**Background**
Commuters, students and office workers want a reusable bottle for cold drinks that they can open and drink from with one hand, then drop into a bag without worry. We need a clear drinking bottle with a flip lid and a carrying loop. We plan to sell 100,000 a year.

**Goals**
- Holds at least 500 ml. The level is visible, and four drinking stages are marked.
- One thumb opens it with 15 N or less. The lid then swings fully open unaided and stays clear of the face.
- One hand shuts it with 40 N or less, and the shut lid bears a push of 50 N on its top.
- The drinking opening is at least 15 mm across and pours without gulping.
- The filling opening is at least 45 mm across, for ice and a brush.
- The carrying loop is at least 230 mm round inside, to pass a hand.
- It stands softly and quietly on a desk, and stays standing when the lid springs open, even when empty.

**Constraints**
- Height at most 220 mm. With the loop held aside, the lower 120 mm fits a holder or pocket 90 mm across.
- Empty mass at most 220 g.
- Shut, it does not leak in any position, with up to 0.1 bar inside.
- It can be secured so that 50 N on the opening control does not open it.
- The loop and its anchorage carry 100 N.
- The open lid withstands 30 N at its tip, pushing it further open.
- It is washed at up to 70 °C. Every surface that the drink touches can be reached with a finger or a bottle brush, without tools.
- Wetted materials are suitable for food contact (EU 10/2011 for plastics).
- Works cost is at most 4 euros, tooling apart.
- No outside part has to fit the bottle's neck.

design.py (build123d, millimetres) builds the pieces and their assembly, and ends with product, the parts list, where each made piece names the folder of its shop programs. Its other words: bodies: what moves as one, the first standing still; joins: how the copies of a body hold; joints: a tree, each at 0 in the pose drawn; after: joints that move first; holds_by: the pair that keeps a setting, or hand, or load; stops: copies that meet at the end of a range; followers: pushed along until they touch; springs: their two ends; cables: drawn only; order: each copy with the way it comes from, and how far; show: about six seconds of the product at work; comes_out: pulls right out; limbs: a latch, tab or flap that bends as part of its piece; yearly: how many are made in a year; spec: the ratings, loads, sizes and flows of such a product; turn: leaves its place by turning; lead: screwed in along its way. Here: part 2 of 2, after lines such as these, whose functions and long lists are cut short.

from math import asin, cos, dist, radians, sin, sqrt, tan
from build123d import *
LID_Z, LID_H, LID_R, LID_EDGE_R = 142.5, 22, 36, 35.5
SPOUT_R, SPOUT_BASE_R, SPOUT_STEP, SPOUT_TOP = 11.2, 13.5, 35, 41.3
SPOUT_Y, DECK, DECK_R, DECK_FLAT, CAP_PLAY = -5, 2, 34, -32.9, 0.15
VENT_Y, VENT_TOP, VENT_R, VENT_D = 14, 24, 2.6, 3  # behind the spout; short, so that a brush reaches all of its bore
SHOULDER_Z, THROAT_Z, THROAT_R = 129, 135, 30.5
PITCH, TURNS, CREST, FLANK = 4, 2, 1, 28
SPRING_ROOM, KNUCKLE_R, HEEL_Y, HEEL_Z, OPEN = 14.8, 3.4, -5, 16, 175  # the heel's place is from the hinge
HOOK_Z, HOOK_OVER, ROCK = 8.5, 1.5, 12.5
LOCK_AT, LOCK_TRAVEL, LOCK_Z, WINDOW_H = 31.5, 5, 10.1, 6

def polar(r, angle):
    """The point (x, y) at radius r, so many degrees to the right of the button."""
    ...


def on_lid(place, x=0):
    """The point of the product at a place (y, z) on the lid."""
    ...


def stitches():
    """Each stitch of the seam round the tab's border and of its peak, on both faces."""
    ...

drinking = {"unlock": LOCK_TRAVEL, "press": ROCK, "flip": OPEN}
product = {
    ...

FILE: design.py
    "cables": list(stitches()),  # sewing thread: only what lies on the tab's faces is drawn

    "order": [
        {"put": ["Bottle-1"]},
        {"put": ["Boot-1"], "from": [0, 0, -1], "travel": 50},
        {"group": "cover", "steps": [
            {"put": ["Cover-1"]},
            {"put": ["Spout seal-1"], "from": [0, 0, -1], "travel": 30},
            {"put": ["Top cap-1"], "from": [0, 0, 1], "travel": 15}]},
        {"group": "strap", "steps": [
            {"put": ["Strap tab-1"]},
            {"put": ["Strap-1"], "from": [0, 0, -1], "travel": 30},  # the tab is folded over its ends and sewn
            {"put": ["Rivet post-1"], "from": [0, 1, 0], "travel": 10},
            {"put": ["Rivet cap-1"], "from": [0, -1, 0], "travel": 10}]},
        {"group": "lid", "steps": [
            {"put": ["Collar-1"]},
            {"put": ["Lock slider-1"], "turn": {"at": [0, 0, LID_Z], "axis": [0, 0, 1], "angle": LOCK_TRAVEL},
             "path": [[*polar(-10, LOCK_AT + LOCK_TRAVEL), 0], [0, 0, -25]]},
            {"put": ["Spout cap-1"], "from": [0, 0, 1], "travel": 30},
            {"put": ["Neck gasket-1"], "from": [0, 0, -1], "travel": 25},
            {"put": ["Hinge spring-1"], "from": [0, 0, 1], "travel": 25},
            {"put": ["@cover"], "from": [0, 0, 1], "travel": 30},  # a jig holds the spring wound until the pin is in
            {"put": ["Hinge pin-1"], "from": [1, 0, 0], "travel": 35},
            {"put": ["Button spring-1"], "from": [0, -1, 0], "travel": 15},
            {"put": ["Button-1"], "from": [0, -1, 0], "travel": 15},
            {"put": ["Pin-1"], "from": [1, 0, 0], "travel": 30},
            {"put": ["@strap"], "from": [0, 1, 0], "travel": 20},
            {"put": ["Pin-2"], "from": [1, 0, 0], "travel": 30}]},
        {"put": ["@lid"], "path": [[0, 0, PITCH * TURNS + 1], [0, 0, 12], [0, 80, 0]], "lead": PITCH, "at": [0, 0, LID_Z]},
    ],
    "show": [
        {"move": {"unlock": LOCK_TRAVEL}, "seconds": 0.8},
        {"move": {"press": ROCK}, "seconds": 0.5},
        {"move": {"flip": OPEN}, "seconds": 0.8},
        {"move": {"press": 0}, "seconds": 1.2},
        {"move": {"flip": 8}, "seconds": 1},
        {"move": {"press": ROCK}, "seconds": 0.2},  # the closing cover pushes the hook aside by its ramp
        {"move": {"flip": 0}, "seconds": 0.3},
        {"move": {"press": 0}, "seconds": 0.3},
        {"move": {"unlock": 0}, "seconds": 0.8},
    ],
    "spec": {
        "size": [79, None, 196], "grams": 195,
        "loads": [{"on": "Pin-2", "newtons": 100, "way": [0, 0, 1]}, {"on": "Top cap-1", "newtons": 50, "way": [0, 0, -1]},
                  {"joint": "press", "newtons": 50}, {"in": "Bottle-1", "bar": 0.1},
                  {"joint": "flip", "newtons": 30}],  # only against the open stop: on its way the cover swings free
        "flows": [{"of": "water", "bar": 0.1, "in": [0, 0, THROAT_Z], "out": [0, SPOUT_Y, LID_Z + SPOUT_TOP - 1], "bore": 15,
                   "open": drinking, "shut": {"flip": 0}},
                  {"of": "air", "in": on_lid((VENT_Y, VENT_TOP - 1.5)), "out": [0, 0, THROAT_Z], "bore": 1.5, "open": drinking}],
    },
}
